Hi, for years we've made battery packs and transmitters for other people's flying toys, and I want one complete toy of our own to sell with them. It's a mini quadcopter in a cage, for beginners to fly indoors, and it should also roll along floors, up walls and across ceilings. Beginners crash, so it has to take a 1 m fall onto a hard floor and fly again. They also lose track of which way it points, so front and back must be easy to tell apart in the air.

It has to fit our gift box, 110 mm inside each way, ready to fly, and weigh 30 g at most so that it doesn't hurt anyone. It runs on our standard single-cell pack: 3.7 V, 200 mAh, 19 mm wide, 22 long, 7.0 to 7.5 thick, 5.6 g, rated 25C and 50C in bursts, with a pull tab and a BT2.0 plug (9 A) on a short lead. Customers swap the pack without tools and charge it on our USB lead. I want about 7 minutes of mixed flying and rolling on a charge. It must work with our 2.4 GHz transmitter and pass the electric toy standard, EN IEC 62115, including with a rotor blocked.

Plan on 100,000 a year at a factory cost of 8 euros, with the pack but without the transmitter. In house we have presswork, plastics moulding, a machine shop, board assembly and a printing room. The usual suppliers do castings, wire and tube, rubber, sheet metal, plating and catalogue parts.

**Design reasoning**

**What a fall and a hover ask for**

1. **Fall.** If the cage gives about 10 mm, a 1 m fall stops at a mean of about 100 g, but a springy cage peaks near 200 g. For 27 g that is 0.027 × 9.81 × 200 = 53 N. The 5.6 g pack pushes with 11 N.
2. **Hover.** Each rotor lifts a quarter of 27 g, or 0.066 N.

**A cage that rolls while the rotors stay upright**

3. **The cage turns freely on one cross axle.** The body tilts and its thrust pushes the cage along like a wheel. A cage fixed to the body would turn the thrust over with it. A ball on a two-axis gimbal would roll every way, but the rotor tips reach 47.5 mm from the centre. With 3 mm of clearance, a 2 mm ring, 2 mm more clearance and a 1 mm wall, the ball is 111 mm across and misses the box. The ring and its second pair of pivots would also add mass.
4. **The rotors set the cage size.** Four 37 mm rotors on a 39 mm square leave 2 mm between tips. The cage is 95 mm across and 90 mm over its hubs, about 3 mm clear of the blades.
5. **Two moulded domes joined by six steel rods.** The rods are 1.0 mm thick. A moulded nylon bar of equal stiffness would be (200/1.5)^¼ = 3.4 times as thick and 1.7 times as heavy. The price is twelve small fittings and a gluing step. The rods sit on a 91.2 mm circle, so only the rims touch a flat floor.

**The pivot**

6. **Plain bearings.** With 27 g on a 2.65 mm stem and friction of 0.3, drag is 0.265 × 0.3 × 1.33 = 0.1 mN m, about 2 mN at the rim. Ball bearings would add cost for nothing. Nylon hubs turn on acetal stems with 0.15 mm of play.
7. **A hard-drawn 301 stainless tube, 2.1 mm with a 0.4 mm wall.** In a landing on one rim, the nearer hub takes 53 × 65.8/84.6 = 41 N. At the end of the frame's saddle, 32.7 mm inboard and with no help from the lugs outside it, that gives 41 × 32.7/0.776 = 1,730 MPa. Hard 301 yields near 1,000 MPa, so it bends; annealed stainless would bend sooner. A solid rod would add 0.8 g and still bend. A thicker axle is needed, its size to be worked out from the cage's measured give, and it costs mass.
8. **The axle ties the domes together.** Each axle end has a collar inside the hub and barbs outside it. The barb head lies 0.3 mm below the hub's outer face, and still 0.05 mm when the hub is pushed in against the collar. At those sizes the hub meets the floor first, but moulding tolerances can use up the 0.05 mm, so the guard must rise and its recess deepen by their sum.

**Lift within 8 euros**

9. **Brushed coreless motors, 7 × 14 mm, driving the rotors directly.** Brushless motors last longer, but need four three-phase drives; the cost aim rules them out. Hover needs an estimated 0.33 mN m at 30,000 rpm. At 3.7 V the motor gives 1.5 × (1 − 30/48) = 0.56 mN m at that speed, and it is rated for 0.4 continuously.
10. **Lift in reserve.** An estimated 36,000 rpm on a full pack gives (36/30)² = 1.4 times the weight. It also takes 0.33 × 1.44 = 0.48 mN m, above the motor's continuous 0.4, so it is for bursts only.
11. **PP rotors in two hands.** The blades are 0.8 mm thick at their widest, because our moulders fill no broad PP wall under 0.7 mm; only edges and tips taper below that. It costs some efficiency. The 0.74 mm bores press onto 0.8 mm shafts and pull off for replacement.

**A body hung just below its axle**

12. **One PA6 frame carries everything.** It is moulded round the axle, with four arms and motor pods. Each motor drops onto a ledge and two prongs hook over its can, so there are no motor screws.
13. **The pack lies low, its middle 1 mm ahead of the axle.** The centre of mass is estimated 2 mm under the axle. Even at 90° of tilt the righting moment is only 0.027 × 9.81 × 2 = 0.53 mN m. A thrust difference of 0.03 N between front and rear pairs balances it.
14. **The pack slides in from the tail, through the cage.** A sprung tongue in the lower shell's floor holds it and foam presses it down. A latch or door would add a part to lose. The aim is release at about 20 N on the tab, against the 11 N of a fall. The bay leaves the pack 0.3 to 0.8 mm to rise into the foam, so the 1.3 mm lip has to give way by 1.0 mm at most. A tongue 5 mm long from root to crest, with a 70° back to its lip, would let go only at nearly 70 N. This one is 7 mm long and takes 3 × 1,400 × 0.67 × 1.0/7³ = 8.2 N to press down. Its back stands at 65°, leans over by 12° as the tongue bends, and friction of 0.3 adds 17°. With rubbing on the keels above, that makes 8.2 × (tan 70° + 0.3) = 25 N at the tab. The thinnest pack bends the tongue half as far and needs about 17 N. At a friction of 0.2 the range is 12 to 18 N, at worst about a tenth above the estimated 11 N, so the back's angle has to be reset once friction and the cage's give are measured.
15. **Telling front from back.** The shells are translucent PP with lamps on the board behind them. The front rotors are red and the rear ones black.

**Current, leads and a blocked rotor**

16. **The current path is sized for a full stall at 3.7 V.** One stalled motor takes 3.7/1.8 = 2.06 A, and four take 8.2 A. The pack gives 10 A in bursts and the plug is rated 9 A. A fresh pack at 4.2 V could drive up to 9.3 A, less what its own resistance holds back, so the plug has no sure margin there. A shunt for each motor lets the firmware, which is separate work, limit it to 1 A and stop all four after 0.3 s. If that fails, a blocked motor on a fresh pack takes up to 4.2²/1.8 = 9.8 W as heat, so each motor needs a resettable fuse that carries full throttle but trips before a stall overheats motor or plug. It costs some lift. Its size has to be worked out by trial: full throttle takes 0.65 A a motor, and the usual fuse above that holds 0.75 A but is sure to trip only from 1.5 A. A stall on a nearly empty pack, at 3.0 V, takes 3.0/1.8 = 1.7 A at most, and less as the winding heats.
17. **The slide switch feeds only the electronics.** It is rated 0.3 A. With it off, pull-downs hold the motor transistors shut.
18. **No wire crosses the pivot.** Motor leads climb a duct in each pod and lie in a channel in the arm, where nibs 0.85 mm apart pinch the 1.0 mm pair. The aerial is a wire under the canopy.

**Making, at 100,000 a year**

- Frame, domes, rod fittings: moulded PA6. The domes are conditioned in water to bear knocks.
- Shells, rotors, shaft sleeves: moulded PP. Axle ends: moulded acetal.
- Axle: tube cut, chamfered and knurled where the frame and ends grip it.
- Rods: spring steel wire, straightened, cut, tumbled and blackened.
- Foam pad: die-cut, self-adhesive. Board: FR4, 0.8 mm.
- Bought: motors, pack, plug and socket, slide switch, five 1.2 × 5 thread-forming screws.

**Assembly and service**

1. Mould the frame round the axle; press on the axle ends.
2. Solder switch, socket and motor leads to the board on the bench.
3. Snap in the motors, lay the leads in the arms and drive two board screws.
4. Fit the canopy, foam pad and lower shell; drive three screws from below.
5. Press on sleeves and rotors.
6. Glue two fittings to each rod and snap six rods into one dome.
7. Slide this basket over the craft and snap on its hub. Snap on the second dome, hub first, then its six fittings.
8. Slide in the pack and plug it in.

Packs and rotors are changed through the cage. Motors are not a user's job: the hubs' barbs are sunk, and at a friction of 0.3 their 15° rake may not let go at all.

**Check against the brief**

- Box, 110 mm: met, 95 × 95 × 90 mm.
- Mass, 30 g: to be tested; 27 g is the design figure, but the modelled parts come to 28.7 g, and the board's components and the motor leads are still to be weighed. The thicker axle, the larger cage and the fuses come on top, and have to fit in what is left. Each gram over 27 takes about 0.05 off the 1.4 times the weight that the rotors lift, over a tenth of what they have to spare, and 5% off the flying time. Mass alone doesn't show that it hurts no one: fingers can reach the rotors through the cage, so blade strikes are to be tested.
- Pack and swap: met on fit, with 19.6 mm between guides for 19 mm and foam that takes up 7.0 to 7.5 mm; the catch should let go at about 12 to 25 N on the tab, by friction and the pack's thickness, and both this and its hold in a fall, with only 1 N to spare at the low end, are to be tested. The USB lead fits, as the pack keeps its own plug.
- 7 minutes of mixed use: likely missed, and to be tested. At a mean of 5.5 W, 0.74 Wh lasts 8 minutes to empty. That is for 27 g; at 28.7 g it is about 7.4 minutes, and at 30 g 6.9, just short. Steady hover falls short, at an estimated 6 minutes. No pack flies to empty and 28.7 g will grow, so the rotors must draw less.
- 1 m fall: missed, as the axle bends, and the weakest point; the rest is to be tested. The slim ribs are expected to pass their elastic limit and rely on nylon's recovery. The cage is assumed to give about 10 mm but clears the blades by 3, so it can strike the rotors, and the stop then depends on firmware; it has to grow within the box. A table edge that strikes one rod at mid-span can bend it. Ribs and rods have to be resized along with the axle. The axle is stressed to 1.7 times its yield, on an estimated load. The split stems of the axle ends and their press fit on the axle also need proving.
- Rolling on floor, walls and ceiling: to be tested; 1.4 times the weight is a modest reserve, and the thicker axle and the fuses will take some of it.
- Front from back: to be tested in room light.
- 2.4 GHz link: to be tested.
- EN IEC 62115: missed as wired, as firmware alone guards a blocked rotor; once the fuses are in, their trip time, above all on a nearly empty pack, where a stall draws least, and the rest are to be tested. On a fresh pack a full stall may pass the plug's 9 A until the firmware cuts in; fuse, shunt and leads must add 4 × 4.2/9 − 1.8 = 0.07 ohm to each motor to prevent it. The pack fits the 31.7 mm small-parts cylinder and comes out with one pull, so the standard's rules on small batteries have to be checked; the bay may need a second release.
- 8 euros: not costed. Brushed direct drive, plain pivots, an undriven cage and snapped-in motors serve it.
- 100,000 a year: not shown; moulding and cut stock suit it, but cavities and cycle times for 200,000 domes and 1.2 million fittings have to be worked out; assembly, with 1.2 million glued joints a year, is to be tested.

**Not for sale with this axle, cage and motor wiring**

The model that follows doesn't yet have the thicker axle, the larger cage or the fuses, and each of them holds up its release.

design.py (build123d, millimetres) builds the pieces and their assembly, and ends with product, the parts list, where each made piece names the folder of its shop programs. Its other words: bodies: what moves as one, the first standing still; joins: how the copies of a body hold; joints: a tree, each at 0 in the pose drawn; holds_by: the pair that keeps a setting, or hand, or load; rolls: how it runs on the floor; cables: drawn only; order: each copy with the way it comes from, and how far; show: about six seconds of the product at work; along: threaded on before the wire is fixed; yearly: how many are made in a year; spec: the ratings, loads, sizes and flows of such a product; drives: what moves each axis; balances: it walks, flies, swims or balances; tolerances: datums, sizes and fits that matter, by piece. Part 1 of 2:

FILE: design.py
"""Caged mini quadcopter: a four-rotor craft that hangs on an axle inside a rolling lattice cage.

x runs along the axle and the face looks toward -y. The pieces of the craft are built round the middle of the axle.
"""
import functools
import math

from build123d import *


# ---- Cage
CAGE_D = 95
AXLE_HEIGHT = CAGE_D / 2
CAGE_ANGLE = 12                     # of the first rod above the tail
RODS = 6
ROD_D, ROD_CIRCLE = 1.0, 91.2
RIM_PLANES = 47                     # from the middle of one rim to that of the other
RIM_W, RIM_T, RIM_EDGE = 2.1, 1.1, 0.35
RIM_X = (RIM_PLANES - RIM_T) / 2    # the rim's inner face
SWELL_R, SWELL_ANGLE = 43.3, 12     # the rim widens inward at each rod
PIP_D, PIP_R, PIP_ANGLE = 1.9, 44.9, 6
BOSS_D, BOSS_H, BOSS_HOLE = 3.7, 1.3, 2.3
DOME_H = 21                         # from the rim's inner face to the middle of the hub's wall
CROWN_R, CROWN_ANGLE = 230, 5.4     # the shallow crown of the dome
FLANK_R = 24.9                      # and its flank
LATTICE_T, LATTICE_EDGE = 0.9, 0.3
RIB_W, RING_D = 1.4, 49.4
STAR_FLATS, STAR_CORNER, NODE_CORNER = 14.6, 2.2, 1.3
RIB_ROOT = [(0.6, 6.0, 1.2), (1.5, 3.7, 1.15), (2.6, 2.3, 1.05), (4.4, 1.2, 0.7)]   # height, width, thickness
HUB_D, HUB_H, HUB_HOLE = 4.4, 3.6, 2.8
HUB_ROOT_D, HUB_ROOT_H = 5.8, 0.7   # the boss flares into the star
HUB_FACE = RIM_X + DOME_H + LATTICE_T / 2
GUARD_RISE, GUARD_FOOT_D, GUARD_TOP_D = 0.6, 10, 6.6            # the hub swells round its recess, and meets the floor before the snap head does
SINK_D, SINK_DEPTH = 3.9, 1.25      # the recess for that head

# ---- Rod fittings, axle and axle ends
BARB, BARB_LAND = 0.25, 0.25
LEAD_IN, FUNNEL, SLOT_FLARE = 0.2, 0.3, 0.05
PEG_CLEAR, PEG_PLAY = 0.02, 0.1     # across the stem, which is snug and keeps a strut square to the rim, and behind the barbs
FITTING_X = RIM_X - BOSS_H          # the collar's shoulder
SOCKET_D, SOCKET_L, COLLAR_D, COLLAR_L = 2.4, 3.3, 3.3, 0.9
PEG_LEG_T, PEG_HEAD_L, PEG_TAPER = 0.6, 1.4, 0.55
ROD_GRIP, GLUE_PLAY = 3.2, 0.1
ROD_L = 2 * (FITTING_X - COLLAR_L - SOCKET_L + ROD_GRIP)
AXLE_D = 2.1
AXLE_WALL, AXLE_CHAMFER = 0.4, 0.15             # a hard-drawn tube
KNURL_L = 5                         # in the middle, for the frame, and at both ends
JOURNAL_PLAY, END_FLOAT = 0.15, 0.25            # each hub turns on the stem of its axle end, and floats so far each way
END_X = HUB_FACE - HUB_H - END_FLOAT            # the collar's shoulder
END_D, END_L, END_COLLAR_D, END_COLLAR_L = 3.7, 7.8, 4.2, 0.55
END_SOLID_L, END_LEG_T, END_HEAD_L, END_TAPER = 0.65, 0.75, 0.7, 0.4    # the unsplit root of the stem carries the hub
END_RAKE = 15
END_GRIP, END_TIGHT = 7.2, 0.02     # the sleeve is pressed over the knurl until the axle bottoms
AXLE_L = 2 * (END_X - END_COLLAR_L - END_L + END_GRIP)

# ---- Motors: coreless, size 714
MOTOR_SQUARE = 39
ARM_L = MOTOR_SQUARE / math.sqrt(2)
ARMS = [-45, -135, 135, 45]         # front left, front right, rear right, rear left
HANDS = [-1, 1, -1, 1]              # 1 turns anticlockwise, seen from above
MOTOR_Z = -8.3                      # the underside of the brush cap
CAN_D, CAN_L, CAP_D, CAP_L, NOSE_D, NOSE_L = 7, 12.8, 6, 1.2, 2.2, 0.3
CAN_TOP = CAP_L + CAN_L
CAN_WALL, TUBE_D, TUBE_BORE, BUSH_L = 0.3, 2.0, 1.4, 1.2
MAGNET_D, MAGNET_L, MAGNET_Z = 4.8, 8.5, 4.5
WINDING_D, WINDING_T, WINDING_L, WINDING_Z = 6.1, 0.5, 10, 3.2
COMMUTATOR_D, CARRIER_T, CAP_FLOOR, CAP_SPIGOT = 1.4, 0.7, 0.8, 1.2
SHAFT_D, SHAFT_OUT, SHAFT_PLAY = 0.8, 6.5, 0.04

# ---- Rotors
ROTOR_D, ROTOR_ANGLE = 37, -66
SHAFT_BORE = 0.74
SLEEVE_D, SLEEVE_L, SLEEVE_Z = 3.3, 2.5, 6.4
ROTOR_Z = SLEEVE_Z + SLEEVE_L
ROTOR_HUB_D, ROTOR_HUB_L, ROTOR_CROWN, NECK_D, NECK_L = 3.4, 4.8, 1.0, 2.4, 0.6
ROTOR_BORE_L = MOTOR_Z + CAN_TOP + SHAFT_OUT - ROTOR_Z          # the rotor seats on the shaft's tip
DIMPLE_D, DIMPLE_DEPTH = 1.2, 0.15  # in the hub's top, round the gate
BLADE_Z, CAMBER = 2.8, 0.06
BLADE = [
    (0.9, 2.5, 20, 1.0), (3, 3.7, 26, 0.95), (6, 5.0, 27, 0.9), (10, 6.4, 23, 0.85),
    (13.5, 7.0, 19, 0.8), (16, 6.5, 16, 0.8), (17.6, 4.7, 15, 0.7), (ROTOR_D / 2, 1.6, 14, 0.5)]

# ---- Frame
DRAFT, SEAT_DRAFT = 1, 0.6          # on walls; in seats and on ribs
SEAM = -2                           # where the shells meet, and the underside of the frame's plate
PLATE_T = 0.7
PLATE_TOP = SEAM + PLATE_T
PLATE = [(8.9, -7.2, 1), (8.9, 7.2, 1)]
TAB_W = 2.6
ARM_W, ARM_BOTTOM, ARM_START, CHANNEL_W, CHANNEL_START = 2.9, -2.7, 9.5, 1.3, 10.6
KEEL_W, KEEL_BOTTOM = 1.0, -3.9     # the keels are also the roof of the cell's bay
CLIP_R, CLIP_L, CLIP_H, CLIP_GAP = 19, 1.4, 0.3, 0.85           # two nibs in each channel pinch the leads
SADDLE_X, SADDLE_D, TIE_W = 9.6, 3.5, 1.2                       # moulded round the axle's knurl, and tied to the board's posts
LUG_X, LUG_T, LUG_D = 13.3, 1.3, 3.8
POD_D, POD_FOOT_D = 8.6, 8.4
POD_BORE = CAN_D - 0.2              # the slotted foot and the prongs spring on the can
POD_BOTTOM, POD_STEP, POD_RIM, PRONG_TOP = -9.3, -2.7, 1.8, 7.2
PRONG_W, PRONG_TIP_W, HOOK_R, HOOK_LAND = 3.2, 2.0, 3.05, 0.4
HOOK_Z = MOTOR_Z + CAN_TOP + 0.3    # room for the longest motor of a lot
FOOT_SLOT_W, FOOT_SLOT_TOP, LEDGE_R = 3.2, -4.4, 2.5
NECK_W, NECK_REACH, NECK_TOP = 3.7, 5.2, 1.0
DUCT_REACH, DUCT_TOP, DUCT_WALL = 7.2, 0, 0.9

# ---- Shells
WALL, SEAM_GAP = 0.9, 0.1
SHELL_DRAFT, SHUT_DRAFT = 2, 4      # on the walls; on notches, where the mould's halves meet
NOSE = [(0, -19.9, 9.5), (6.6, -16.4, 1)]
CHEEK = (12.8, -12.6, 2.5)
HULL = [(5.5, -15.8, 6), CHEEK, (13, -6, 15), (11.7, 0.8, 15), (11.5, 9.5, 10), (10.6, 22, 1)]
SHOULDER = [(3.7, 0), (4.6, 0.3), (8.4, 4.2)]                  # height, and how far it has drawn in
HOOD = [*NOSE, (8.7, -6.5, 20), (9.6, 1.6, 1), (0, -2, 1)]
BONNET = [(0, -14.6, 0.3), (4.3, -12.4, 0.5), (6.9, 0.6, 0.5), (0, -1.8, 1)]
SPINE = [(0, -2.6, 0.3), (2.7, 1.3, 0.5), (2.3, 22, 0.3)]
TAIL = [(16, -25, 1), (16, 18.7, 1), (5.2, 15.9, 1), (2.6, 16.5, 1)]
ROOF = [(-19.3, 2.4), (-18.4, 4.2), (-17.3, 5.5), (-15.6, 6.6), (-12.5, 7.5), (-7, 7.9), (0, 7.3), (8, 6.5), (24, 5.4)]   # y, z along the middle
ROOF_SIDE = [(0, 0, 0), (3.5, 0.6, 0.08), (7, 1.9, 0.33), (10.5, 2.4, 0.75), (14, 2.5, 1.3)]   # x, how far the brow is swept back, drop
RELIEF = 0.3                        # of the hood, the bonnet and the chevrons
CHEVRONS = [(-16.3, 4.8), (-17.2, 5.2), (-18.1, 5.3)]          # y of the point, half width
CHEVRON_W, CHEVRON_POINT, CHEVRON_SWEEP = 0.5, (1.2, 0.8), 19  # each is a gull's wing with a steeper point
DISH = [(9.6, -10.8, 0.5), (11.8, -8, 3), (11.7, -3, 5), (10.7, 1.2, 0.3), (9.9, 1.2, 0.3), (9.4, -5, 5)]
DISH_DEPTH = 0.25
LONG_SLOT = [(0.9, -7.2, 0.3), (3, -7.2, 1), (4.2, -0.9, 1), (5.8, 0.6, 0.6), (5.9, 4.4, 0.3), (2.9, 0.6, 1), (2.1, -0.6, 1)]
REAR_WINDOW = [(3.9, 9.1, 0.3), (7.2, 9.1, 1), (7.9, 11.8, 0.3), (4.5, 11.8, 1)]
TAIL_FACET = [(2.8, 16.4, 5.6), (9.7, 13.1, 5.2), (10.5, 17, 3.9)]
EAR = [(9.6, 14.4, 0.3), (10.5, 14.4, 0.3), (10.4, 16.9, 0.3), (9.3, 16.7, 0.3)]
EAR_TOP, NUB_AT, NUB_D, NUB_TOP = 5.7, (2.3, 15.6), 1.2, 6.7
SKIRT_BOTTOM, SKIRT_HALF, NOTCH_PLAY = -4.7, 7.8, 0.2
AXLE_SLOT_W, AXLE_SLOT_TOP = 2.4, 1.5
TAIL_NOTCH_W, TAIL_NOTCH_TOP = 10.4, 4.6
TUB_TOP = [*NOSE, (7.1, -15.1, 0.4), CHEEK, (13.3, -8, 15), (13.3, 9.5, 1), (11.5, 10.2, 0.5), (11, 19, 1)]
TUB_LOW = [(0, -14.9, 20), (6.3, -14.6, 1), (7.1, -14.3, 0.4), (12.5, -12.6, 2.5), (13.1, -8, 15), (13.1, 9.3, 1), (11.3, 10, 0.5), (10.8, 18.8, 1)]
TUB_BOTTOM, TUB_EDGE = -12.6, 2.3
TOOTH_X, TOOTH_W, TOOTH_TOP, TOOTH_BOTTOM = 3.4, 1.8, -5.6, -8.6
SCOOP_D, SCREW_SEAT = 2.7, SEAM - 0.6
BAY_W, BAY_MOUTH, BAY_TOP, BAY_SLOPE = 19.6, 11.8, KEEL_BOTTOM, 42
SHROUD_D = 3.9                      # a collar round each tail screw keeps the cell off its head
GUIDE_T, GUIDE_L, GUIDE_TOP, GUIDE_PLAY = 0.7, 16, -8.5, 0.3
STOP_X, STOP_TOP = 6, -6
CATCH_W, CATCH_SLIT, CATCH_FREE = 11, 1.2, 6.4                  # free from its root to the lip; 7 to the crest
CATCH_H, CATCH_LAND, CATCH_PLAY = 1.3, 0.3, 0.3                 # its lip
CATCH_BACK, CATCH_RAMP = 65, 35     # the lip's slopes, toward the cell and toward the tail
WINDOW_PLAY = 0.7                   # a window in the bridge lets the mould reach the lip
VENT_X, VENT_Y, VENT_W, VENT_L = 6.1, -5.5, 1.4, 7

# ---- Screws: thread-forming, 1.2 x 5
SCREW_D, SCREW_L, SCREW_HEAD_D, SCREW_HEAD_H = 1.2, 5, 2.3, 1.0
PILOT_D, CLEAR_D, RECESS_D, POST_D = 0.95, 1.5, 2.5, 2.6
PILOT_TOPS = [5.2, 3.6, 3.6]        # the canopy's bosses are cored up to its roof
NOSE_SCREW = (0, -16.3)
TAIL_SCREW = (8.3, 14.4)
TAIL_SCREWS = [TAIL_SCREW, (-TAIL_SCREW[0], TAIL_SCREW[1])]
SHELL_SCREWS = [NOSE_SCREW, *TAIL_SCREWS]

# ---- Flight board and supply
BOARD_T, BOARD_Z = 0.8, 2.0
BOARD = [(5.9, -14, 1.5), (9.9, -10.6, 1), (9.9, 12, 1), (5, 12, 1), (5, 16.8, 0.5)]
BOARD_SCREWS = [(7.6, 3.6), (-7.6, -3.6)]
BOARD_RESTS = [(-7.6, 3.6), (7.6, -3.6)]
REST_D, POST_BOTTOM = 1.6, -2.9     # the posts hide the screws' tips from the cell
LEAD_D, LEAD_PAD_R, LEAD_PAD_GAP, LEAD_HOLE = 0.5, 11.4, 1.6, 0.6
ANTENNA_PAD = (4.9, -12.6)
SWITCH_Y, SWITCH_SIZE, SWITCH_TRAVEL = 14.9, (6.7, 2.6, 1.4), 1.5   # slide switch PCM12
KNOB_SIZE, KNOB_OUT = (1.3, 2.3, 0.8), 1.5
# Plug and socket are a BT2.0 pair: keyed by two cut corners, and held by the spring of their contacts alone
SOCKET_Y, SOCKET_SIZE, SOCKET_WALL = 16.8, (6.4, 6, 3.4), 0.5
PIN_D, PIN_PITCH, PIN_Y, PIN_HOLE, PIN_OUT = 1.0, 2.4, 10.1, 1.2, 0.5   # the socket's legs are soldered through the board
PLUG_IN, PLUG_GRIP, PLUG_PLAY, PLUG_KEY = 4, 6, 0.06, 0.7       # the ribbed grip stands clear of the tail
CELL_SIZE, CELL_FRONT = (19, 22, 7.5), -12                      # the pack at its largest, far forward, so that the body hangs level
CELL_FLOOR, CELL_REAR = TUB_BOTTOM + WALL, CELL_FRONT + CELL_SIZE[1]
CELL_EDGE, STRIP_W, STRIP_L, STRIP_H = 0.8, 16, 2, 4.5          # the protection circuit is taped to the pouch's rear end
PULL_TAB, PULL_TAB_Z = (8, 15, 0.15), 2.5                       # a loop of tape, and its height over the floor
CELL_LEAD_D, CELL_LEAD_X = 1.2, 5.5
PAD, PAD_T = [(1.6, 2.8, 0.6), (5.4, 7, 0.6)], 3                # foam, squeezed by 0.8

UP = (Align.CENTER, Align.CENTER, Align.MIN)


def slope(degrees):
    return math.tan(math.radians(degrees))


def polar(radius, degrees, across=0):
    """The point at that radius and bearing, moved across to its left."""
    c, s = math.cos(math.radians(degrees)), math.sin(math.radians(degrees))
    return radius * c - across * s, radius * s + across * c


def mirrored(corners):
    return [(-x, y, r) for x, y, r in reversed(corners)]


def both_sides(half):
    """A symmetric outline from the corners of its +x half."""
    return half + mirrored([corner for corner in half if corner[0]])


def outline(corners, z=0, inset=0):
    """A level sketch through corners (x, y, radius) that run anticlockwise, drawn in by inset."""
    points, arcs = [Vector(x, y) for x, y, _ in corners], []
    for k, (point, (_, _, radius)) in enumerate(zip(points, corners)):
        come, go = (point - points[k - 1]).normalized(), (points[(k + 1) % len(points)] - point).normalized()
        turn = math.atan2(come.cross(go).Z, come.dot(go))
        point += Vector(-come.Y - go.Y, come.X + go.X) * (inset / (1 + come.dot(go)))
        radius = max(radius - math.copysign(1, turn) * inset, 0.15)
        reach = radius * math.tan(abs(turn) / 2)
        arcs.append((point - come * reach, point + go * reach, -math.copysign(radius, turn)))
    with BuildSketch(Plane.XY.offset(z)) as sketch:
        with BuildLine():
            for arc, following in zip(arcs, arcs[1:] + arcs[:1]):
                RadiusArc(*arc)
                Line(arc[1], following[0])
        make_face()
    return sketch.sketch


def prism(corners, z0, z1, draft=DRAFT, inset=0):
    """An outline at z0 that narrows toward z1 by its draft."""
    with BuildPart() as part:
        loft([outline(corners, z0, inset), outline(corners, z1, inset + abs(z1 - z0) * slope(draft))], ruled=True)
    return part.part


def block(x0, x1, y0, y1, z0, z1, draft=DRAFT):
    """A rectangle at z0 that narrows toward z1 by its draft."""
    with BuildPart() as part:
        with BuildSketch(Plane.XY.offset(z0)):
            with Locations(((x0 + x1) / 2, (y0 + y1) / 2)):
                Rectangle(abs(x1 - x0), abs(y1 - y0))
        extrude(amount=z1 - z0, taper=draft)
    return part.part


def post(at, d, z0, z1, draft=DRAFT):
    """A circle at z0 that narrows toward z1 by its draft."""
    with BuildPart() as part:
        with BuildSketch(Plane.XY.offset(z0)):
            with Locations(at):
                Circle(d / 2)
        extrude(amount=z1 - z0, taper=draft)
    return part.part


def turned(profile):
    """A solid of revolution about z from its corners (radius, z)."""
    with BuildPart() as part:
        with BuildSketch(Plane.XZ):
            Polygon(*profile, align=None)
        revolve(axis=Axis.Z)
    return part.part


# ================================================================ Cage

def flank_centre():
    """Radius and height of the centre of the flank's arc, which runs on from the crown's."""
    x, z = polar(CROWN_R - FLANK_R, 90 - CROWN_ANGLE)
    return x, z + DOME_H - CROWN_R


def flank_radius(z, lift=0):
    x, low = flank_centre()
    return x + math.sqrt((FLANK_R + lift) ** 2 - (z - low) ** 2)


def dome_section(lift):
    """All that lies under the middle line of the lattice, lifted square to itself, down to the middle of the rim."""
    crown = [Vector(polar(CROWN_R + lift, 90 - CROWN_ANGLE * k / 3)) + Vector(0, DOME_H - CROWN_R) for k in range(4)]
    flank = [Vector(polar(FLANK_R + lift, angle)) + Vector(flank_centre()) for angle in (70, 56, 42, 28)]
    foot = (flank_radius(RIM_T / 2, lift), RIM_T / 2)
    with BuildSketch() as section:
        with BuildLine():
            Spline(*crown, *flank, foot)
            Polyline(foot, (0, RIM_T / 2), crown[0])
        make_face()
    return section.sketch


def hub_recess():
    top = HUB_FACE + GUARD_RISE - RIM_X
    return post((0, 0), SINK_D, top - SINK_DEPTH, top, -DRAFT)


@functools.cache
def make_dome():
    """Half of the cage: star hub, six spokes that run on as ribs, a small ring, and a rim with a boss for each rod."""
    with BuildSketch() as windows:
        Circle(CAGE_D / 2 + RIM_W)
        Circle((RING_D + RIB_W) / 2, mode=Mode.SUBTRACT)
        Circle((RING_D - RIB_W) / 2)
        RegularPolygon(STAR_FLATS / 2, RODS, major_radius=False, mode=Mode.SUBTRACT)
        with PolarLocations(0, RODS // 2, angular_range=180):
            Rectangle(2 * CAGE_D, RIB_W, mode=Mode.SUBTRACT)
        fillet([v for v in windows.vertices() if Vector(v).length < STAR_FLATS], STAR_CORNER)
        fillet([v for v in windows.vertices() if abs(Vector(v).length - RING_D / 2) < RIB_W], NODE_CORNER)
    hub_foot, hub_top, flare = HUB_FACE - HUB_H - RIM_X, HUB_FACE + GUARD_RISE - RIM_X, DOME_H - LATTICE_T / 2 - HUB_ROOT_H
    with BuildPart() as lattice:
        with BuildSketch(Plane.YZ):
            add(dome_section(LATTICE_T / 2))
            add(dome_section(-LATTICE_T / 2), mode=Mode.SUBTRACT)
            Polygon((HUB_HOLE / 2, hub_foot + LEAD_IN), (HUB_HOLE / 2 + LEAD_IN, hub_foot), (HUB_D / 2, hub_foot), (HUB_D / 2, flare), (HUB_ROOT_D / 2, flare + HUB_ROOT_H),
                    (GUARD_FOOT_D / 2, DOME_H + LATTICE_T / 3), (GUARD_TOP_D / 2, hub_top), (HUB_HOLE / 2, hub_top), align=None)
            Rectangle(HUB_HOLE, CAGE_D, mode=Mode.SUBTRACT)
        revolve(axis=Axis.Z)
        add(hub_recess(), mode=Mode.SUBTRACT)
        extrude(windows.sketch, amount=CAGE_D, mode=Mode.SUBTRACT)
        sides = [face for face in lattice.faces() if abs(face.normal_at().Z) < 1e-6 and math.hypot(face.center().X, face.center().Y) > HUB_D]
        borders = {edge for face in sides for edge in face.edges() if abs(edge.tangent_at(0.5).Z) < 0.999 and edge.center().Z > RIM_T}
        fillet([edge for edge in lattice.edges() if edge in borders], LATTICE_EDGE)
    with BuildPart() as root:
        for z, width, thickness in RIB_ROOT:
            with BuildSketch(Plane.XY.offset(z)):
                with Locations((flank_radius(z), 0)):
                    Ellipse(thickness / 2, width / 2)
        loft()
    bore = CAGE_D / 2 - RIM_W
    with BuildSketch() as swell:
        with BuildLine():
            ends = [polar(bore + RIM_W / 4, side * SWELL_ANGLE) for side in (-1, 1)]
            ThreePointArc(ends[0], (SWELL_R, 0), ends[1])
            RadiusArc(ends[1], ends[0], bore + RIM_W / 4)
        make_face()
        with Locations(*[polar(PIP_R, side * PIP_ANGLE) for side in (-1, 1)]):
            Circle(PIP_D / 2)
    with BuildPart() as dome:
        with BuildSketch():
            Circle(CAGE_D / 2)
            Circle(bore, mode=Mode.SUBTRACT)
            with PolarLocations(0, RODS):
                add(swell.sketch)
        extrude(amount=RIM_T)
        fillet([edge for edge in dome.edges() if edge.length > math.pi * CAGE_D - 1], RIM_EDGE)
        with BuildSketch(Plane.XY.offset(-BOSS_H)):
            with PolarLocations(ROD_CIRCLE / 2, RODS, 0, rotate=False):
                Circle(BOSS_D / 2)
        extrude(amount=BOSS_H + RIM_EDGE + 0.1)
        with PolarLocations(ROD_CIRCLE / 2, RODS):
            add(snap_hole(BOSS_HOLE, -BOSS_H, RIM_T, FUNNEL), mode=Mode.SUBTRACT)
        with PolarLocations(0, RODS):
            add(root.part)
        add(lattice.part)
    return dome.part


def snap_hole(d, mouth, end, lead=LEAD_IN):
    """A bore with a lead-in at its mouth."""
    return turned([(0, mouth), (d / 2 + lead, mouth), (d / 2, mouth + lead), (d / 2, end), (0, end)])


def snap_pin(socket_d, socket_l, collar_d, collar_l, bore, hole_d, stem_d, stem_l, solid_l, leg_t, head_l, taper, rake=0):
    """A socket round its bore, a collar whose shoulder lies at z = 0, and a stem that ends in two barbed legs.
    Each barb is a cone of the hole's size, set off sideways, so that both pass the hole when the legs are pinched."""
    mouth, stem, hole = -collar_l - socket_l, stem_d / 2, hole_d / 2
    slot, tip, heel = stem - leg_t, stem_l + head_l, stem_l + BARB * slope(rake)
    with BuildPart() as pin:
        add(turned([(0, mouth), (socket_d / 2, mouth), (socket_d / 2, -collar_l), (collar_d / 2, -collar_l), (collar_d / 2, 0), (stem, 0), (stem, heel), (0, heel)]))
        fillet([edge for edge in pin.edges().filter_by(GeomType.CIRCLE) if edge.center().Z < -collar_l / 2 and edge.radius > socket_d / 2 + 0.1 or edge.center().Z < mouth + 0.1], LEAD_IN)
        with Locations((BARB, 0), (-BARB, 0)):
            add(turned([(0, stem_l), (hole - BARB, stem_l), (hole, heel), (hole, stem_l + BARB_LAND), (hole - taper, tip), (0, tip)]))
        with BuildSketch(Plane.XZ):
            Polygon((-slot, solid_l), (slot, solid_l), (slot + SLOT_FLARE, tip), (-slot - SLOT_FLARE, tip), align=None)
        extrude(amount=collar_d, both=True, mode=Mode.SUBTRACT)
        add(bore, mode=Mode.SUBTRACT)
    return pin.part


def rod_bore():
    return snap_hole(ROD_D + GLUE_PLAY, -COLLAR_L - SOCKET_L, ROD_GRIP - COLLAR_L - SOCKET_L)


def axle_bore():
    return snap_hole(AXLE_D - END_TIGHT, -END_COLLAR_L - END_L, END_GRIP - END_COLLAR_L - END_L, FUNNEL)


def make_rod_fitting():
    return snap_pin(SOCKET_D, SOCKET_L, COLLAR_D, COLLAR_L, rod_bore(), BOSS_HOLE, BOSS_HOLE - PEG_CLEAR, BOSS_H + RIM_T + PEG_PLAY, 0, PEG_LEG_T, PEG_HEAD_L, PEG_TAPER)


def make_axle_end():
    """Fast on the axle. Its collar and barbs hold the hub both ways, so that the axle ties the two domes together."""
    journal_l = HUB_H + GUARD_RISE - SINK_DEPTH + 2 * END_FLOAT
    return snap_pin(END_D, END_L, END_COLLAR_D, END_COLLAR_L, axle_bore(), HUB_HOLE, HUB_HOLE - JOURNAL_PLAY, journal_l, END_SOLID_L, END_LEG_T, END_HEAD_L, END_TAPER, END_RAKE)


def make_cross_rod():
    with BuildPart() as rod:
        Cylinder(ROD_D / 2, ROD_L)
        chamfer(rod.edges().filter_by(GeomType.CIRCLE), LEAD_IN)
    return rod.part


def make_axle():
    with BuildPart() as axle:
        Cylinder(AXLE_D / 2, AXLE_L)
        chamfer(axle.edges().filter_by(GeomType.CIRCLE), AXLE_CHAMFER)
        Cylinder(AXLE_D / 2 - AXLE_WALL, AXLE_L, mode=Mode.SUBTRACT)
    return axle.part


# ================================================================ Rotors

def camber_line(chord, pitch, hand, u):
    """The point (y, z) of a blade's mean line at u, which runs from -1 at the trailing edge to 1 at the leading edge."""
    y, z = polar(u * chord / 2, pitch, CAMBER * chord * (1 - u * u if abs(u) <= 1 else 2 - 2 * abs(u)))
    return hand * y, BLADE_Z + z


def rotor(hand):
    """Two twisted blades on a hub; hand 1 lifts when it turns anticlockwise, seen from above."""
    with BuildPart() as blade:
        for radius, chord, pitch, thickness in BLADE:
            points = []
            for k in range(16):
                u, side = polar(1, 90 + k * 22.5)
                y, z = camber_line(chord, pitch, hand, u)
                dy, dz = polar(0, pitch, side * thickness / 2)
                points.append((y + hand * dy, z + dz))
            with BuildSketch(Plane.YZ.offset(radius)):
                with BuildLine():
                    add(Edge.make_spline(points, periodic=True, parameters=list(range(17))))
                make_face()
        loft()
    with BuildPart() as part:
        add(turned([(0, 0), (NECK_D / 2, 0), (NECK_D / 2, NECK_L), (ROTOR_HUB_D / 2, NECK_L), (ROTOR_HUB_D / 2, ROTOR_HUB_L), (0, ROTOR_HUB_L)]).rotate(Axis.Z, 90))
        fillet(part.edges().sort_by(Axis.Z)[-1], ROTOR_CROWN)
        with PolarLocations(0, 2):
            add(blade.part)
        add(snap_hole(SHAFT_BORE, 0, ROTOR_BORE_L), mode=Mode.SUBTRACT)
        add(post((0, 0), DIMPLE_D, ROTOR_HUB_L, ROTOR_HUB_L - DIMPLE_DEPTH), mode=Mode.SUBTRACT)
    return part.part


def make_rotor_a():
    return rotor(-1)


def make_rotor_b():
    return rotor(1)


def make_shaft_sleeve():
    """Covers the shaft between motor and rotor, and turns clear of the motor's nose."""
    with BuildPart() as sleeve:
        Cylinder(SLEEVE_D / 2, SLEEVE_L, align=UP)
        Cylinder(SHAFT_BORE / 2, SLEEVE_L, align=UP, mode=Mode.SUBTRACT)
        chamfer([edge for edge in sleeve.edges().filter_by(GeomType.CIRCLE) if edge.radius < SHAFT_D], LEAD_IN)
    return sleeve.part


# ================================================================ Frame

def pod_seat():
    """The motor's seat in two parts: a plug that narrows down to the ledge, and between the prongs a blade that narrows up to the hooks."""
    foot, tip = FOOT_SLOT_W / 2 - 0.1, PRONG_TIP_W / 2
    with BuildPart() as wedge:
        with BuildSketch(Plane.XZ):
            Polygon((-foot, MOTOR_Z), (foot, MOTOR_Z), (tip, HOOK_Z), (-tip, HOOK_Z), align=None)
        extrude(amount=POD_D, both=True)
    with BuildPart() as plug:
        add(post((0, 0), POD_BORE, MOTOR_Z, PRONG_TOP, -SEAT_DRAFT))
        add(wedge.part, mode=Mode.SUBTRACT)
    with BuildPart() as blade:
        add(post((0, 0), POD_BORE, HOOK_Z, MOTOR_Z, -SEAT_DRAFT))
        add(wedge.part, mode=Mode.INTERSECT)
    return plug.part, blade.part


def pod():
    """A motor's cup round z, with its arm toward -x: two hooked prongs, a ledge under the cap, and a duct for the leads."""
    with BuildPart() as prongs:
        with BuildSketch(Plane.XZ):
            Polygon((-POD_D, POD_STEP), (POD_D, POD_STEP), (POD_D, POD_RIM), (PRONG_W / 2 + 0.2, POD_RIM), (PRONG_W / 2, HOOK_Z), (PRONG_TIP_W / 2, PRONG_TOP),
                    (-PRONG_TIP_W / 2, PRONG_TOP), (-PRONG_W / 2, HOOK_Z), (-PRONG_W / 2 - 0.2, POD_RIM), (-POD_D, POD_RIM), align=None)
        extrude(amount=POD_D, both=True)
    with BuildPart() as hooks:
        add(turned([(HOOK_R, HOOK_Z), (POD_BORE / 2 + 0.2, HOOK_Z), (POD_BORE / 2 + 0.2, PRONG_TOP), (HOOK_R, HOOK_Z + HOOK_LAND)]))
        Box(PRONG_TIP_W, POD_D, 4 * PRONG_TOP, mode=Mode.INTERSECT)
    with BuildPart() as cup:
        add(post((0, 0), POD_D, SEAM, PRONG_TOP, SEAT_DRAFT))
        add(post((0, 0), POD_D, SEAM, POD_STEP, 0))
        add(prongs.part, mode=Mode.INTERSECT)
        add(post((0, 0), POD_FOOT_D, POD_STEP, POD_BOTTOM, SEAT_DRAFT))
        for reach, width, top in ((NECK_REACH, NECK_W, NECK_TOP), (DUCT_REACH, ARM_W, DUCT_TOP)):
            for end in (top, POD_BOTTOM):
                add(block(-reach, -LEDGE_R, -width / 2, width / 2, SEAM, end, SEAT_DRAFT))
        for room in pod_seat():
            add(room, mode=Mode.SUBTRACT)
        add(hooks.part)
        for opening in pod_openings():
            add(opening, mode=Mode.SUBTRACT)
    return cup.part


def pod_openings():
    """The slots under the prongs, the hole in the ledge and the duct."""
    return [block(-FOOT_SLOT_W / 2, FOOT_SLOT_W / 2, -POD_D, POD_D, POD_BOTTOM, FOOT_SLOT_TOP),
            post((0, 0), 2 * LEDGE_R, POD_BOTTOM, MOTOR_Z, 0),
            block(DUCT_WALL - DUCT_REACH, 0, -CHANNEL_W / 2 - 0.1, CHANNEL_W / 2 + 0.1, POD_BOTTOM, SEAM, SEAT_DRAFT),
            block(DUCT_WALL - DUCT_REACH, 0, -CHANNEL_W / 2 - 0.1, CHANNEL_W / 2 + 0.1, POD_RIM, SEAM, SEAT_DRAFT)]


def saddle(d, x0, x1, bottom):
    """A collar round the axle that runs down to a flat underside."""
    with BuildPart() as part:
        with BuildSketch(Plane.YZ.offset(x0)):
            Circle(d / 2)
            Rectangle(d, -bottom, align=(Align.CENTER, Align.MAX))
        extrude(amount=x1 - x0)
    return part.part


@functools.cache
def make_frame():
    """A plate with four channelled arms and their pods, posts for the board and three tabs that the shells clamp.
    It is moulded round the axle, which lies in a long saddle and two lugs."""
    arm_end = ARM_L - DUCT_REACH + DUCT_WALL / 2
    with BuildPart() as arm:
        add(block(ARM_START, arm_end, -ARM_W / 2, ARM_W / 2, ARM_BOTTOM, PLATE_TOP, 0))
        add(block(0, arm_end, -KEEL_W / 2, KEEL_W / 2, SEAM, KEEL_BOTTOM, 0))
        with Locations((ARM_L, 0)):
            add(pod())
    with BuildPart() as frame:
        with BuildSketch(Plane.XY.offset(SEAM)):
            add(outline(both_sides(PLATE)))
            for x, y in SHELL_SCREWS:
                root = Vector(x * 0.6, math.copysign(PLATE[1][1] - 0.5, y))
                SlotCenterPoint((root + Vector(x, y)) / 2, (x, y), TAB_W)
            with Locations(*SHELL_SCREWS):
                Circle(CLEAR_D / 2, mode=Mode.SUBTRACT)
        extrude(amount=PLATE_T)
        with PolarLocations(0, len(ARMS), ARMS[0]):
            add(arm.part)
            add(block(CHANNEL_START, ARM_L - NECK_REACH, -CHANNEL_W / 2, CHANNEL_W / 2, SEAM, DUCT_TOP, 0), mode=Mode.SUBTRACT)
            for side in (-1, 1):
                add(block(CLIP_R - CLIP_L / 2, CLIP_R + CLIP_L / 2, side * CLIP_GAP / 2, side * ARM_W / 2, SEAM, PLATE_TOP + CLIP_H, 0))
        add(saddle(SADDLE_D, -SADDLE_X, SADDLE_X, SEAM))
        with PolarLocations(0, 2):
            add(saddle(LUG_D, LUG_X, LUG_X + LUG_T, ARM_BOTTOM))
            add(block(0, LUG_X + LUG_T, -KEEL_W / 2, KEEL_W / 2, 0, KEEL_BOTTOM, 0))
        for at in BOARD_RESTS:
            add(post(at, REST_D, PLATE_TOP, BOARD_Z))
        for x, y in BOARD_SCREWS:
            add(block(x - TIE_W / 2, x + TIE_W / 2, 0, y, PLATE_TOP, AXLE_D / 2))
            add(post((x, y), POST_D, PLATE_TOP, BOARD_Z))
            add(post((x, y), POST_D - 0.2, SEAM, POST_BOTTOM))
            add(post((x, y), PILOT_D, BOARD_Z, POST_BOTTOM, 0), mode=Mode.SUBTRACT)
        Cylinder(AXLE_D / 2, AXLE_L, rotation=(0, 90, 0), mode=Mode.SUBTRACT)
    return frame.part


# ================================================================ Canopy

def under_roof(lift=0, back=0):
    """All that lies under the canopy's crowned top, lifted and moved toward the tail."""
    with BuildPart() as part:
        for x, sweep, drop in [(-x, sweep, drop) for x, sweep, drop in ROOF_SIDE[:0:-1]] + ROOF_SIDE:
            line = [(y + sweep * min(1, max(0, y / ROOF[3][0])) + back, z - drop + lift) for y, z in ROOF]
            with BuildSketch(Plane.YZ.offset(x)):
                with BuildLine():
                    add(Edge.make_spline(line, parameters=[math.dist(ROOF[0], point) for point in ROOF]))
                    Polyline(line[-1], (line[-1][0], TUB_BOTTOM), (line[0][0] - POD_D, TUB_BOTTOM), line[0])
                make_face()
        loft()
    return part.part


def side_inset(z):
    return (z - SEAM) * slope(SHELL_DRAFT)


def hull(wall=0, sink=0):
    """The canopy's sides and sloping shoulders, from the skirt up."""
    levels = [(SKIRT_BOTTOM - bool(wall), 0)] + [(z - sink - wall * 0.55, inset) for z, inset in SHOULDER]
    with BuildPart() as part:
        loft([outline(both_sides(HULL), z, side_inset(z) + inset + wall) for z, inset in levels], ruled=True)
    return part.part


def upright(corners, wall=0):
    """An outline at the seam, drafted from the skirt to above the roof."""
    low = SKIRT_BOTTOM - bool(wall)
    return prism(corners, low, SHOULDER[-1][0] + 1, SHELL_DRAFT, side_inset(low) + wall)


def tail_facets(sink=0):
    """What is sliced off the two rear corners of the roof."""
    a, b, c = (Vector(point) - Vector(0, 0, sink) for point in TAIL_FACET)
    with BuildPart() as part:
        with BuildSketch(Plane(c, z_dir=(b - a).cross(c - a))):
            Circle(POD_D)
        extrude(amount=POD_D)
        add(block(a.X, CAGE_D, 0, CAGE_D, 0, CAGE_D, 0), mode=Mode.INTERSECT)
        mirror(about=Plane.YZ)
    return part.part


def panel(corners, lift, back=0, wall=0):
    """A patch of the roof that stands proud."""
    with BuildPart() as part:
        add(prism(corners, SHOULDER[0][0] - 1, SHOULDER[-1][0] + 1, SHELL_DRAFT, wall))
        add(under_roof(lift, back), mode=Mode.INTERSECT)
    return part.part


def canopy_body(wall=0):
    """Hull and hood; with wall, the room inside them."""
    with BuildPart() as hood:
        add(upright(both_sides(HOOD), wall))
        add(under_roof(-wall, wall * 0.55), mode=Mode.INTERSECT)
    with BuildPart() as part:
        add(hull(wall))
        add(under_roof(-RELIEF - wall, RELIEF + wall * 0.55), mode=Mode.INTERSECT)
        add(tail_facets(wall), mode=Mode.SUBTRACT)
        add(hood.part)
        if not wall:
            add(panel(both_sides(SPINE), RELIEF / 2))
        add(upright(both_sides(TAIL), wall), mode=Mode.INTERSECT)
    return part.part


@functools.cache
def canopy_skin():
    """The canopy as one solid, with the bonnet, the brow's chevrons, a dish in each cheek, two ears and two nubs."""
    with BuildPart() as dishes:
        for corners in (DISH, mirrored(DISH)):
            add(prism(corners, SHOULDER[-1][0], SHOULDER[1][0] - DISH_DEPTH, SHELL_DRAFT))
        add(hull(sink=DISH_DEPTH), mode=Mode.SUBTRACT)
    with BuildPart() as skin:
        add(canopy_body())
        add(dishes.part, mode=Mode.SUBTRACT)
        add(panel(both_sides(BONNET), RELIEF))
        for y, half in CHEVRONS:
            x, knee = CHEVRON_POINT[0], y + CHEVRON_POINT[1]
            front = [(0, y, 0.3), (x, knee, 2), (half, knee + (half - x) * slope(CHEVRON_SWEEP), 0.2)]
            back = [(x, y + CHEVRON_W, r) for x, y, r in reversed(front)]
            add(panel(both_sides(front + back), RELIEF * 0.7, -RELIEF / 2, -RELIEF / 2))
        for side, corners in ((1, EAR), (-1, mirrored(EAR))):
            add(prism(corners, SHOULDER[0][0] - 1, EAR_TOP, SHELL_DRAFT))
            with BuildPart(mode=Mode.PRIVATE) as nub:
                add(post((side * NUB_AT[0], NUB_AT[1]), NUB_D, NUB_TOP - NUB_D, NUB_TOP, 2 * SHELL_DRAFT))
                fillet(nub.edges().sort_by(Axis.Z)[-1], NUB_D / 3)
            add(nub.part)
    return skin.part


@functools.cache
def canopy_notches():
    """What is cut from the canopy's rim: all but two skirts up to the seam, and notches for the arms, the axle and the board's tail."""
    low, far = SKIRT_BOTTOM - 1, 1.5 * MOTOR_SQUARE
    with BuildPart() as notches:
        for side in (-1, 1):
            add(block(-far, far, side * SKIRT_HALF, side * far, SEAM + SEAM_GAP, low, -SHUT_DRAFT))
        with PolarLocations(0, len(ARMS), ARMS[0]):
            add(block(ARM_START, far, -ARM_W / 2 - NOTCH_PLAY, ARM_W / 2 + NOTCH_PLAY, PLATE_TOP + SEAM_GAP, low, -SHUT_DRAFT))
        add(block(-far, far, -AXLE_SLOT_W / 2, AXLE_SLOT_W / 2, AXLE_SLOT_TOP, low, -SHUT_DRAFT))
        add(block(-TAIL_NOTCH_W / 2, TAIL_NOTCH_W / 2, TAIL_SCREW[1], far, TAIL_NOTCH_TOP, low, -SHUT_DRAFT))
    return notches.part


@functools.cache
def canopy_hollow():
    """The room inside the canopy, the notches in its rim and the slots in its roof, less the three screw bosses."""
    with BuildPart() as hollow:
        add(canopy_body(WALL))
        add(canopy_notches())
        for corners in (LONG_SLOT, REAR_WINDOW, mirrored(LONG_SLOT), mirrored(REAR_WINDOW)):
            add(prism(corners, SHOULDER[0][0], SHOULDER[-1][0] + 1, 0))
        half, top = POST_D / 2, SHOULDER[-1][0]
        x, y = NOSE_SCREW
        add(prism(both_sides([(half, y - POST_D, 0.3), (half, y + half, half - 0.1)]), PLATE_TOP, top, -SEAT_DRAFT), mode=Mode.SUBTRACT)
        x, y = TAIL_SCREW
        corner = [(x - half, y - half, half), (x + 2 * POST_D, y - half, 0.3), (x + 2 * POST_D, y + 2 * POST_D, 0.3), (x - half, y + 2 * POST_D, 0.3)]
        for corners in (corner, mirrored(corner)):
            add(prism(corners, PLATE_TOP, top, -SEAT_DRAFT), mode=Mode.SUBTRACT)
        for at, top in zip(SHELL_SCREWS, PILOT_TOPS):
            add(post(at, PILOT_D, PLATE_TOP, top, 0))
    return hollow.part


@functools.cache
def make_canopy():
    with BuildPart() as canopy:
        add(canopy_skin())
        add(canopy_hollow(), mode=Mode.SUBTRACT)
    return canopy.part


# ================================================================ Lower shell

def tub(wall=0):
    """The lower shell as one solid, with its receding chin and rounded bottom; with wall, the room inside it."""
    knee, edge = TUB_BOTTOM + TUB_EDGE, TUB_EDGE - wall
    wide, long = TUB_LOW[4][0], -TUB_LOW[0][1]
    rounding = []
    for angle in (0, 20, 40, 60, 90):
        out, down = polar(edge, angle)
        fx, fy = 1 - (edge - out) / wide, 1 - (edge - out) / long
        rounding.append(outline(both_sides([(x * fx, y * fy, r * fx) for x, y, r in TUB_LOW]), knee - down, wall))
    with BuildPart() as part:
        loft([outline(both_sides(TUB_TOP), SEAM, wall), rounding[0]], ruled=True)
        loft(rounding)
    return part.part


@functools.cache
def shell_skin():
    """The outside, with the scoop for the nose screw, the open end of the cell's bay and the recesses for the tail screws."""
    far = MOTOR_SQUARE
    with BuildPart() as pocket:
        add(prism(both_sides(TAIL), BAY_TOP, SEAM - WALL, 0, WALL))
        add(block(-BAY_W / 2, BAY_W / 2, BAY_MOUTH, far, BAY_TOP, SEAM, SHUT_DRAFT), mode=Mode.INTERSECT)
        for at in TAIL_SCREWS:
            add(post(at, SHROUD_D, BAY_TOP, SEAM, -DRAFT), mode=Mode.SUBTRACT)
    with BuildPart() as mouth:
        for z in (BAY_TOP, TUB_BOTTOM - 1):
            with BuildSketch(Plane.XY.offset(z)):
                with Locations((0, BAY_MOUTH - (BAY_TOP - z) * slope(SHUT_DRAFT))):
                    Rectangle(BAY_W + 2 * (BAY_TOP - z) * slope(DRAFT), far, align=(Align.CENTER, Align.MIN))
        loft()
    with BuildPart() as skin:
        add(tub())
        add(prism(both_sides(TAIL), SEAM, TUB_BOTTOM - 1, DRAFT), mode=Mode.INTERSECT)
        x, y = NOSE_SCREW
        add(prism(both_sides([(SCOOP_D / 2, y - far / 4, 0.3), (SCOOP_D / 2, y + SCOOP_D / 2, SCOOP_D / 2 - 0.05)]), SCREW_SEAT, TUB_BOTTOM, -SEAT_DRAFT), mode=Mode.SUBTRACT)
        with BuildSketch(Plane.YZ):
            Polygon((BAY_MOUTH, TUB_BOTTOM), (far / 2, TUB_BOTTOM), (far / 2, TUB_BOTTOM + (far / 2 - BAY_MOUTH) * slope(BAY_SLOPE)), align=None)
        extrude(amount=far, both=True, mode=Mode.SUBTRACT)
        add(mouth.part, mode=Mode.SUBTRACT)
        add(pocket.part, mode=Mode.SUBTRACT)
        for at in TAIL_SCREWS:
            add(post(at, RECESS_D, SCREW_SEAT, BAY_TOP, -SEAT_DRAFT), mode=Mode.SUBTRACT)
    return skin.part


def teeth():
    """Two windows in the chin."""
    with BuildPart() as part:
        with BuildSketch(Plane.XZ.offset(-CELL_FRONT + WALL)):
            with Locations(*[(side * TOOTH_X, (TOOTH_TOP + TOOTH_BOTTOM) / 2) for side in (-1, 1)]):
                RectangleRounded(TOOTH_W, TOOTH_TOP - TOOTH_BOTTOM, 0.35)
        extrude(amount=POD_D)
    return part.part


def shell_notches():
    """The sides are lowered from arm to arm, for the canopy's skirts."""
    clear, near, far = (ARM_W / 2 + NOTCH_PLAY) * math.sqrt(2), BAY_W / 2, MOTOR_SQUARE
    side = [(near, -near - clear, 0.2), (far, -far - clear, 0.2), (far, far + clear, 0.2), (near, near + clear, 0.2)]
    with BuildPart() as notches:
        for corners in (side, mirrored(side)):
            add(prism(corners, SKIRT_BOTTOM - SEAM_GAP, SEAM + 1, -SHUT_DRAFT))
    return notches.part

@functools.cache
def shell_hollow():
    """The room inside the lower shell, the cuts in its rim, the vents and the screw holes, less the cell's guides and stops."""
    far, floor = MOTOR_SQUARE / 2, TUB_BOTTOM + WALL / 2
    x, y = NOSE_SCREW
    with BuildPart() as hollow:
        add(tub(WALL))
        add(block(-far, far, BAY_MOUTH + 0.15, far + POD_D, SEAM, TUB_BOTTOM, 0), mode=Mode.SUBTRACT)
        half = SCOOP_D / 2 + WALL
        add(prism(both_sides([(half, y - far / 2, 0.3), (half, y + half, half - 0.05)]), SEAM, TUB_BOTTOM, -SEAT_DRAFT), mode=Mode.SUBTRACT)
        for side in (-1, 1):
            inner = side * (CELL_SIZE[0] / 2 + GUIDE_PLAY)
            add(block(inner, inner + side * GUIDE_T, -GUIDE_L / 2, GUIDE_L / 2, GUIDE_TOP, floor, -SEAT_DRAFT), mode=Mode.SUBTRACT)
            add(block(side * STOP_X - GUIDE_T / 2, side * STOP_X + GUIDE_T / 2, -far, CELL_FRONT - 0.05, STOP_TOP, floor, -SEAT_DRAFT), mode=Mode.SUBTRACT)
        add(shell_notches())
        half = CATCH_W / 2 + WINDOW_PLAY
        add(block(-half, half, BAY_MOUTH - WALL, catch_profile()[2][0] + WINDOW_PLAY, SEAM - WALL, SEAM, 0))
        with BuildSketch(Plane.XY.offset(TUB_BOTTOM)):
            with Locations((VENT_X, VENT_Y), (-VENT_X, VENT_Y)):
                SlotOverall(VENT_L, VENT_W, rotation=90)
            with Locations(*[(side * (CATCH_W + CATCH_SLIT) / 2, CELL_REAR + CATCH_PLAY) for side in (-1, 1)]):
                SlotOverall(2 * CATCH_FREE, CATCH_SLIT, rotation=90)
        extrude(amount=2 * WALL)
        for at in SHELL_SCREWS:
            add(post(at, CLEAR_D, SEAM, SCREW_SEAT, 0))
    return hollow.part


def catch_profile():
    """The end of the floor's tongue in y and z: a ramp leads the cell in over the lip, whose steep back then holds it."""
    floor, foot = CELL_FLOOR, CELL_REAR + CATCH_PLAY
    crest = foot + CATCH_H / slope(CATCH_BACK)
    tip = crest + CATCH_LAND + CATCH_H / slope(CATCH_RAMP)
    return [(foot, TUB_BOTTOM), (tip, TUB_BOTTOM), (tip, floor), (crest + CATCH_LAND, floor + CATCH_H), (crest, floor + CATCH_H), (foot, floor)]


def catch():
    with BuildPart() as part:
        with BuildSketch(Plane.YZ):
            Polygon(*catch_profile(), align=None)
        extrude(amount=CATCH_W / 2, both=True)
    return part.part


@functools.cache
def make_lower_shell():
    with BuildPart() as shell:
        add(shell_skin())
        add(shell_hollow(), mode=Mode.SUBTRACT)
        add(teeth(), mode=Mode.SUBTRACT)
        add(catch())
    return shell.part


def make_foam_pad():
    """Stuck under the frame's plate, between the rear keels; it presses the cell onto the floor of its bay, down behind the catch."""
    with BuildPart() as pad:
        extrude(outline(both_sides(PAD)), amount=PAD_T)
    return pad.part


# ================================================================ Flight board

def lead_pad(arm, side):
    """Where a motor's lead is soldered into the board, on the left (1) or right (-1) of its arm."""
    return polar(LEAD_PAD_R, arm, side * LEAD_PAD_GAP / 2)


def lead_sides(arm):
    """The sides of a motor's plus and minus lead: the minus lies nearer the axle, beside its transistor."""
    return (1, -1) if slope(arm) > 0 else (-1, 1)


SWITCH_PEGS = [(side * 1.5, SWITCH_Y + 0.03) for side in (1, -1)]
SOCKET_LEGS = [(side * PIN_PITCH / 2, PIN_Y) for side in (-1, 1)]      # plus, minus


def make_flight_board():
    with BuildPart() as board:
        with BuildSketch():
            add(outline(both_sides(BOARD)))
            for places, d in ((BOARD_SCREWS, CLEAR_D), (SWITCH_PEGS, 0.9), (SOCKET_LEGS, PIN_HOLE), ([ANTENNA_PAD], LEAD_HOLE),
                              ([lead_pad(arm, side) for arm in ARMS for side in (1, -1)], LEAD_HOLE)):
                with Locations(*places):
                    Circle(d / 2, mode=Mode.SUBTRACT)
        extrude(amount=BOARD_T)
    return board.part


# ================================================================ Bought parts

def make_motor_can():
    """Drawn steel can with the tube that carries two sleeve bearings."""
    outer, inner, run = CAN_D / 2, CAN_D / 2 - CAN_WALL, (SHAFT_D + SHAFT_PLAY) / 2
    tip, foot = CAN_TOP + NOSE_L, MAGNET_Z
    with BuildPart() as can:
        add(turned([(inner, CAP_L + CAP_SPIGOT), (CAP_D / 2, CAP_L + CAP_SPIGOT), (CAP_D / 2, CAP_L), (outer, CAP_L), (outer, CAN_TOP), (NOSE_D / 2, CAN_TOP), (NOSE_D / 2, tip), (run, tip), (run, tip - BUSH_L),
                    (TUBE_BORE / 2, tip - BUSH_L), (TUBE_BORE / 2, foot + BUSH_L), (run, foot + BUSH_L), (run, foot), (TUBE_D / 2, foot),
                    (TUBE_D / 2, CAN_TOP - CAN_WALL), (inner, CAN_TOP - CAN_WALL)]))
        fillet([edge for edge in can.edges().filter_by(GeomType.CIRCLE) if edge.radius > outer - 0.01 and edge.center().Z > CAN_L], CAN_WALL)
    return can.part


def make_motor_magnet():
    with BuildPart() as magnet:
        with BuildSketch(Plane.XY.offset(MAGNET_Z)):
            Circle(MAGNET_D / 2)
            Circle(TUBE_D / 2, mode=Mode.SUBTRACT)
        extrude(amount=MAGNET_L)
    return magnet.part


def make_motor_cap():
    """Rear cap with its two brushes."""
    inner, top = CAP_D / 2 - CAP_FLOOR, CAP_L + CAP_SPIGOT
    with BuildPart() as cap:
        add(turned([(0, 0), (CAP_D / 2, 0), (CAP_D / 2, top), (inner, top), (inner, CAP_FLOOR), (0, CAP_FLOOR)]))
        with PolarLocations(0, 2):
            add(block(-inner, 0.6, COMMUTATOR_D / 2 + 0.02, COMMUTATOR_D / 2 + 0.2, CAP_L + 0.3, CAP_L + 0.9, 0))
    return cap.part


def make_motor_shaft():
    """Shaft with the commutator and the carrier of the winding."""
    foot, shoulder, rim, tip = CAP_FLOOR + 0.05, WINDING_Z + CARRIER_T, WINDING_D / 2 - WINDING_T, CAN_TOP + SHAFT_OUT
    with BuildPart() as shaft:
        add(turned([(0, foot), (COMMUTATOR_D / 2, foot), (COMMUTATOR_D / 2, WINDING_Z), (rim, WINDING_Z), (rim, shoulder), (COMMUTATOR_D / 2, shoulder),
                    (COMMUTATOR_D / 2, MAGNET_Z - 0.1), (SHAFT_D / 2, MAGNET_Z - 0.1), (SHAFT_D / 2, tip - 0.15), (SHAFT_D / 2 - 0.15, tip), (0, tip)]))
    return shaft.part


def make_motor_winding():
    with BuildPart() as winding:
        with BuildSketch(Plane.XY.offset(WINDING_Z)):
            Circle(WINDING_D / 2)
            Circle(WINDING_D / 2 - WINDING_T, mode=Mode.SUBTRACT)
        extrude(amount=WINDING_L)
    return winding.part


def make_cell():
    """Lies on z = 0 with its nose at y = 0: the pouch, the protection circuit across its rear end, and the pull tab."""
    width, length, height = CELL_SIZE
    forward = (Align.CENTER, Align.MIN, Align.MIN)
    with BuildPart() as cell:
        Box(width, length - STRIP_L, height, align=forward)
        fillet([edge for edge in cell.edges() if edge.center().Y < length - STRIP_L - CELL_EDGE], CELL_EDGE)
        with Locations((0, length - STRIP_L)):
            Box(STRIP_W, STRIP_L, STRIP_H, align=forward)
        with Locations((0, length, PULL_TAB_Z)):
            Box(*PULL_TAB, align=forward)
    return cell.part


def plug_nose(play):
    """The keyed end of the plug, from its tip at y = -PLUG_IN to its shoulder."""
    with BuildPart() as nose:
        with BuildSketch(Plane.XZ) as section:
            Rectangle(SOCKET_SIZE[0] - 2 * SOCKET_WALL - play, SOCKET_SIZE[2] - 2 * SOCKET_WALL - play)
            chamfer(section.vertices().group_by(Axis.Y)[0], PLUG_KEY)
        extrude(amount=PLUG_IN)
    return nose.part


def contacts(start, end):
    with BuildPart() as pins:
        with BuildSketch(Plane.XZ.offset(-end)):
            with GridLocations(PIN_PITCH, 0, 2, 1):
                Circle(PIN_D / 2)
        extrude(amount=end - start)
    return pins.part


def make_battery_socket():
    """Its mouth lies at y = 0. Two pins stand in it, and turn up behind it into the board."""
    with BuildPart() as socket:
        Box(*SOCKET_SIZE, align=(Align.CENTER, Align.MAX, Align.CENTER))
        add(plug_nose(0), mode=Mode.SUBTRACT)
        add(contacts(PIN_Y - SOCKET_Y, -SOCKET_WALL))
        with Locations(*[(x, y - SOCKET_Y, -PIN_D * 0.6) for x, y in SOCKET_LEGS]):
            Cylinder(PIN_D * 0.55, PIN_D * 0.6 + SOCKET_SIZE[2] / 2 + BOARD_T + PIN_OUT, align=UP)
    return socket.part


def make_battery_plug():
    """Its shoulder lies at y = 0, with the nose ahead and the ribbed grip behind."""
    width, _, height = SOCKET_SIZE
    with BuildPart() as plug:
        Box(width, PLUG_GRIP, height, align=(Align.CENTER, Align.MIN, Align.CENTER))
        with Locations((0, PLUG_GRIP * 0.6)):
            with GridLocations(width, PLUG_GRIP / 5, 2, 3):
                Cylinder(0.3, height, mode=Mode.SUBTRACT)
        add(plug_nose(PLUG_PLAY))
        chamfer(plug.faces().sort_by(Axis.Y)[0].edges(), LEAD_IN)
        add(contacts(-PLUG_IN, 0), mode=Mode.SUBTRACT)
    return plug.part


def make_switch():
    """Stands on the board (z = 0) on two pegs."""
    with BuildPart() as switch:
        Box(*SWITCH_SIZE, align=UP)
        with Locations((0, SWITCH_SIZE[1] / 2, SWITCH_SIZE[2] / 2)):
            Box(KNOB_SIZE[0] + SWITCH_TRAVEL, KNOB_SIZE[1] - KNOB_OUT, KNOB_SIZE[2] + 0.06, align=(Align.CENTER, Align.MAX, Align.CENTER), mode=Mode.SUBTRACT)
        for x, y in SWITCH_PEGS:
            add(post((x, y - SWITCH_Y), 0.75, 0, -0.5, 0))
    return switch.part


def make_switch_knob():
    with BuildPart() as knob:
        Box(*KNOB_SIZE, align=(Align.CENTER, Align.MAX, Align.CENTER))
        chamfer(knob.edges().filter_by(Axis.Z).group_by(Axis.Y)[-1], 0.2)
    return knob.part


def make_screw():
    with BuildPart() as screw:
        add(turned([(0, -SCREW_L), (0.1, -SCREW_L), (SCREW_D / 2, 0.8 * SCREW_D - SCREW_L), (SCREW_D / 2, 0), (SCREW_HEAD_D / 2, 0),
                    (SCREW_HEAD_D / 2, 0.55), (0.75, SCREW_HEAD_H), (0, SCREW_HEAD_H)]))
        with Locations((0, 0, SCREW_HEAD_H)):
            for turn in (0, 90):
                Box(SCREW_D, 0.3, SCREW_HEAD_H, rotation=(0, 0, turn), mode=Mode.SUBTRACT)
    return screw.part


# ================================================================ Assembly

MOTORS = [polar(ARM_L, arm) for arm in ARMS]
BOARD_TOP = BOARD_Z + BOARD_T
PLUG_Z = BOARD_Z - SOCKET_SIZE[2] / 2
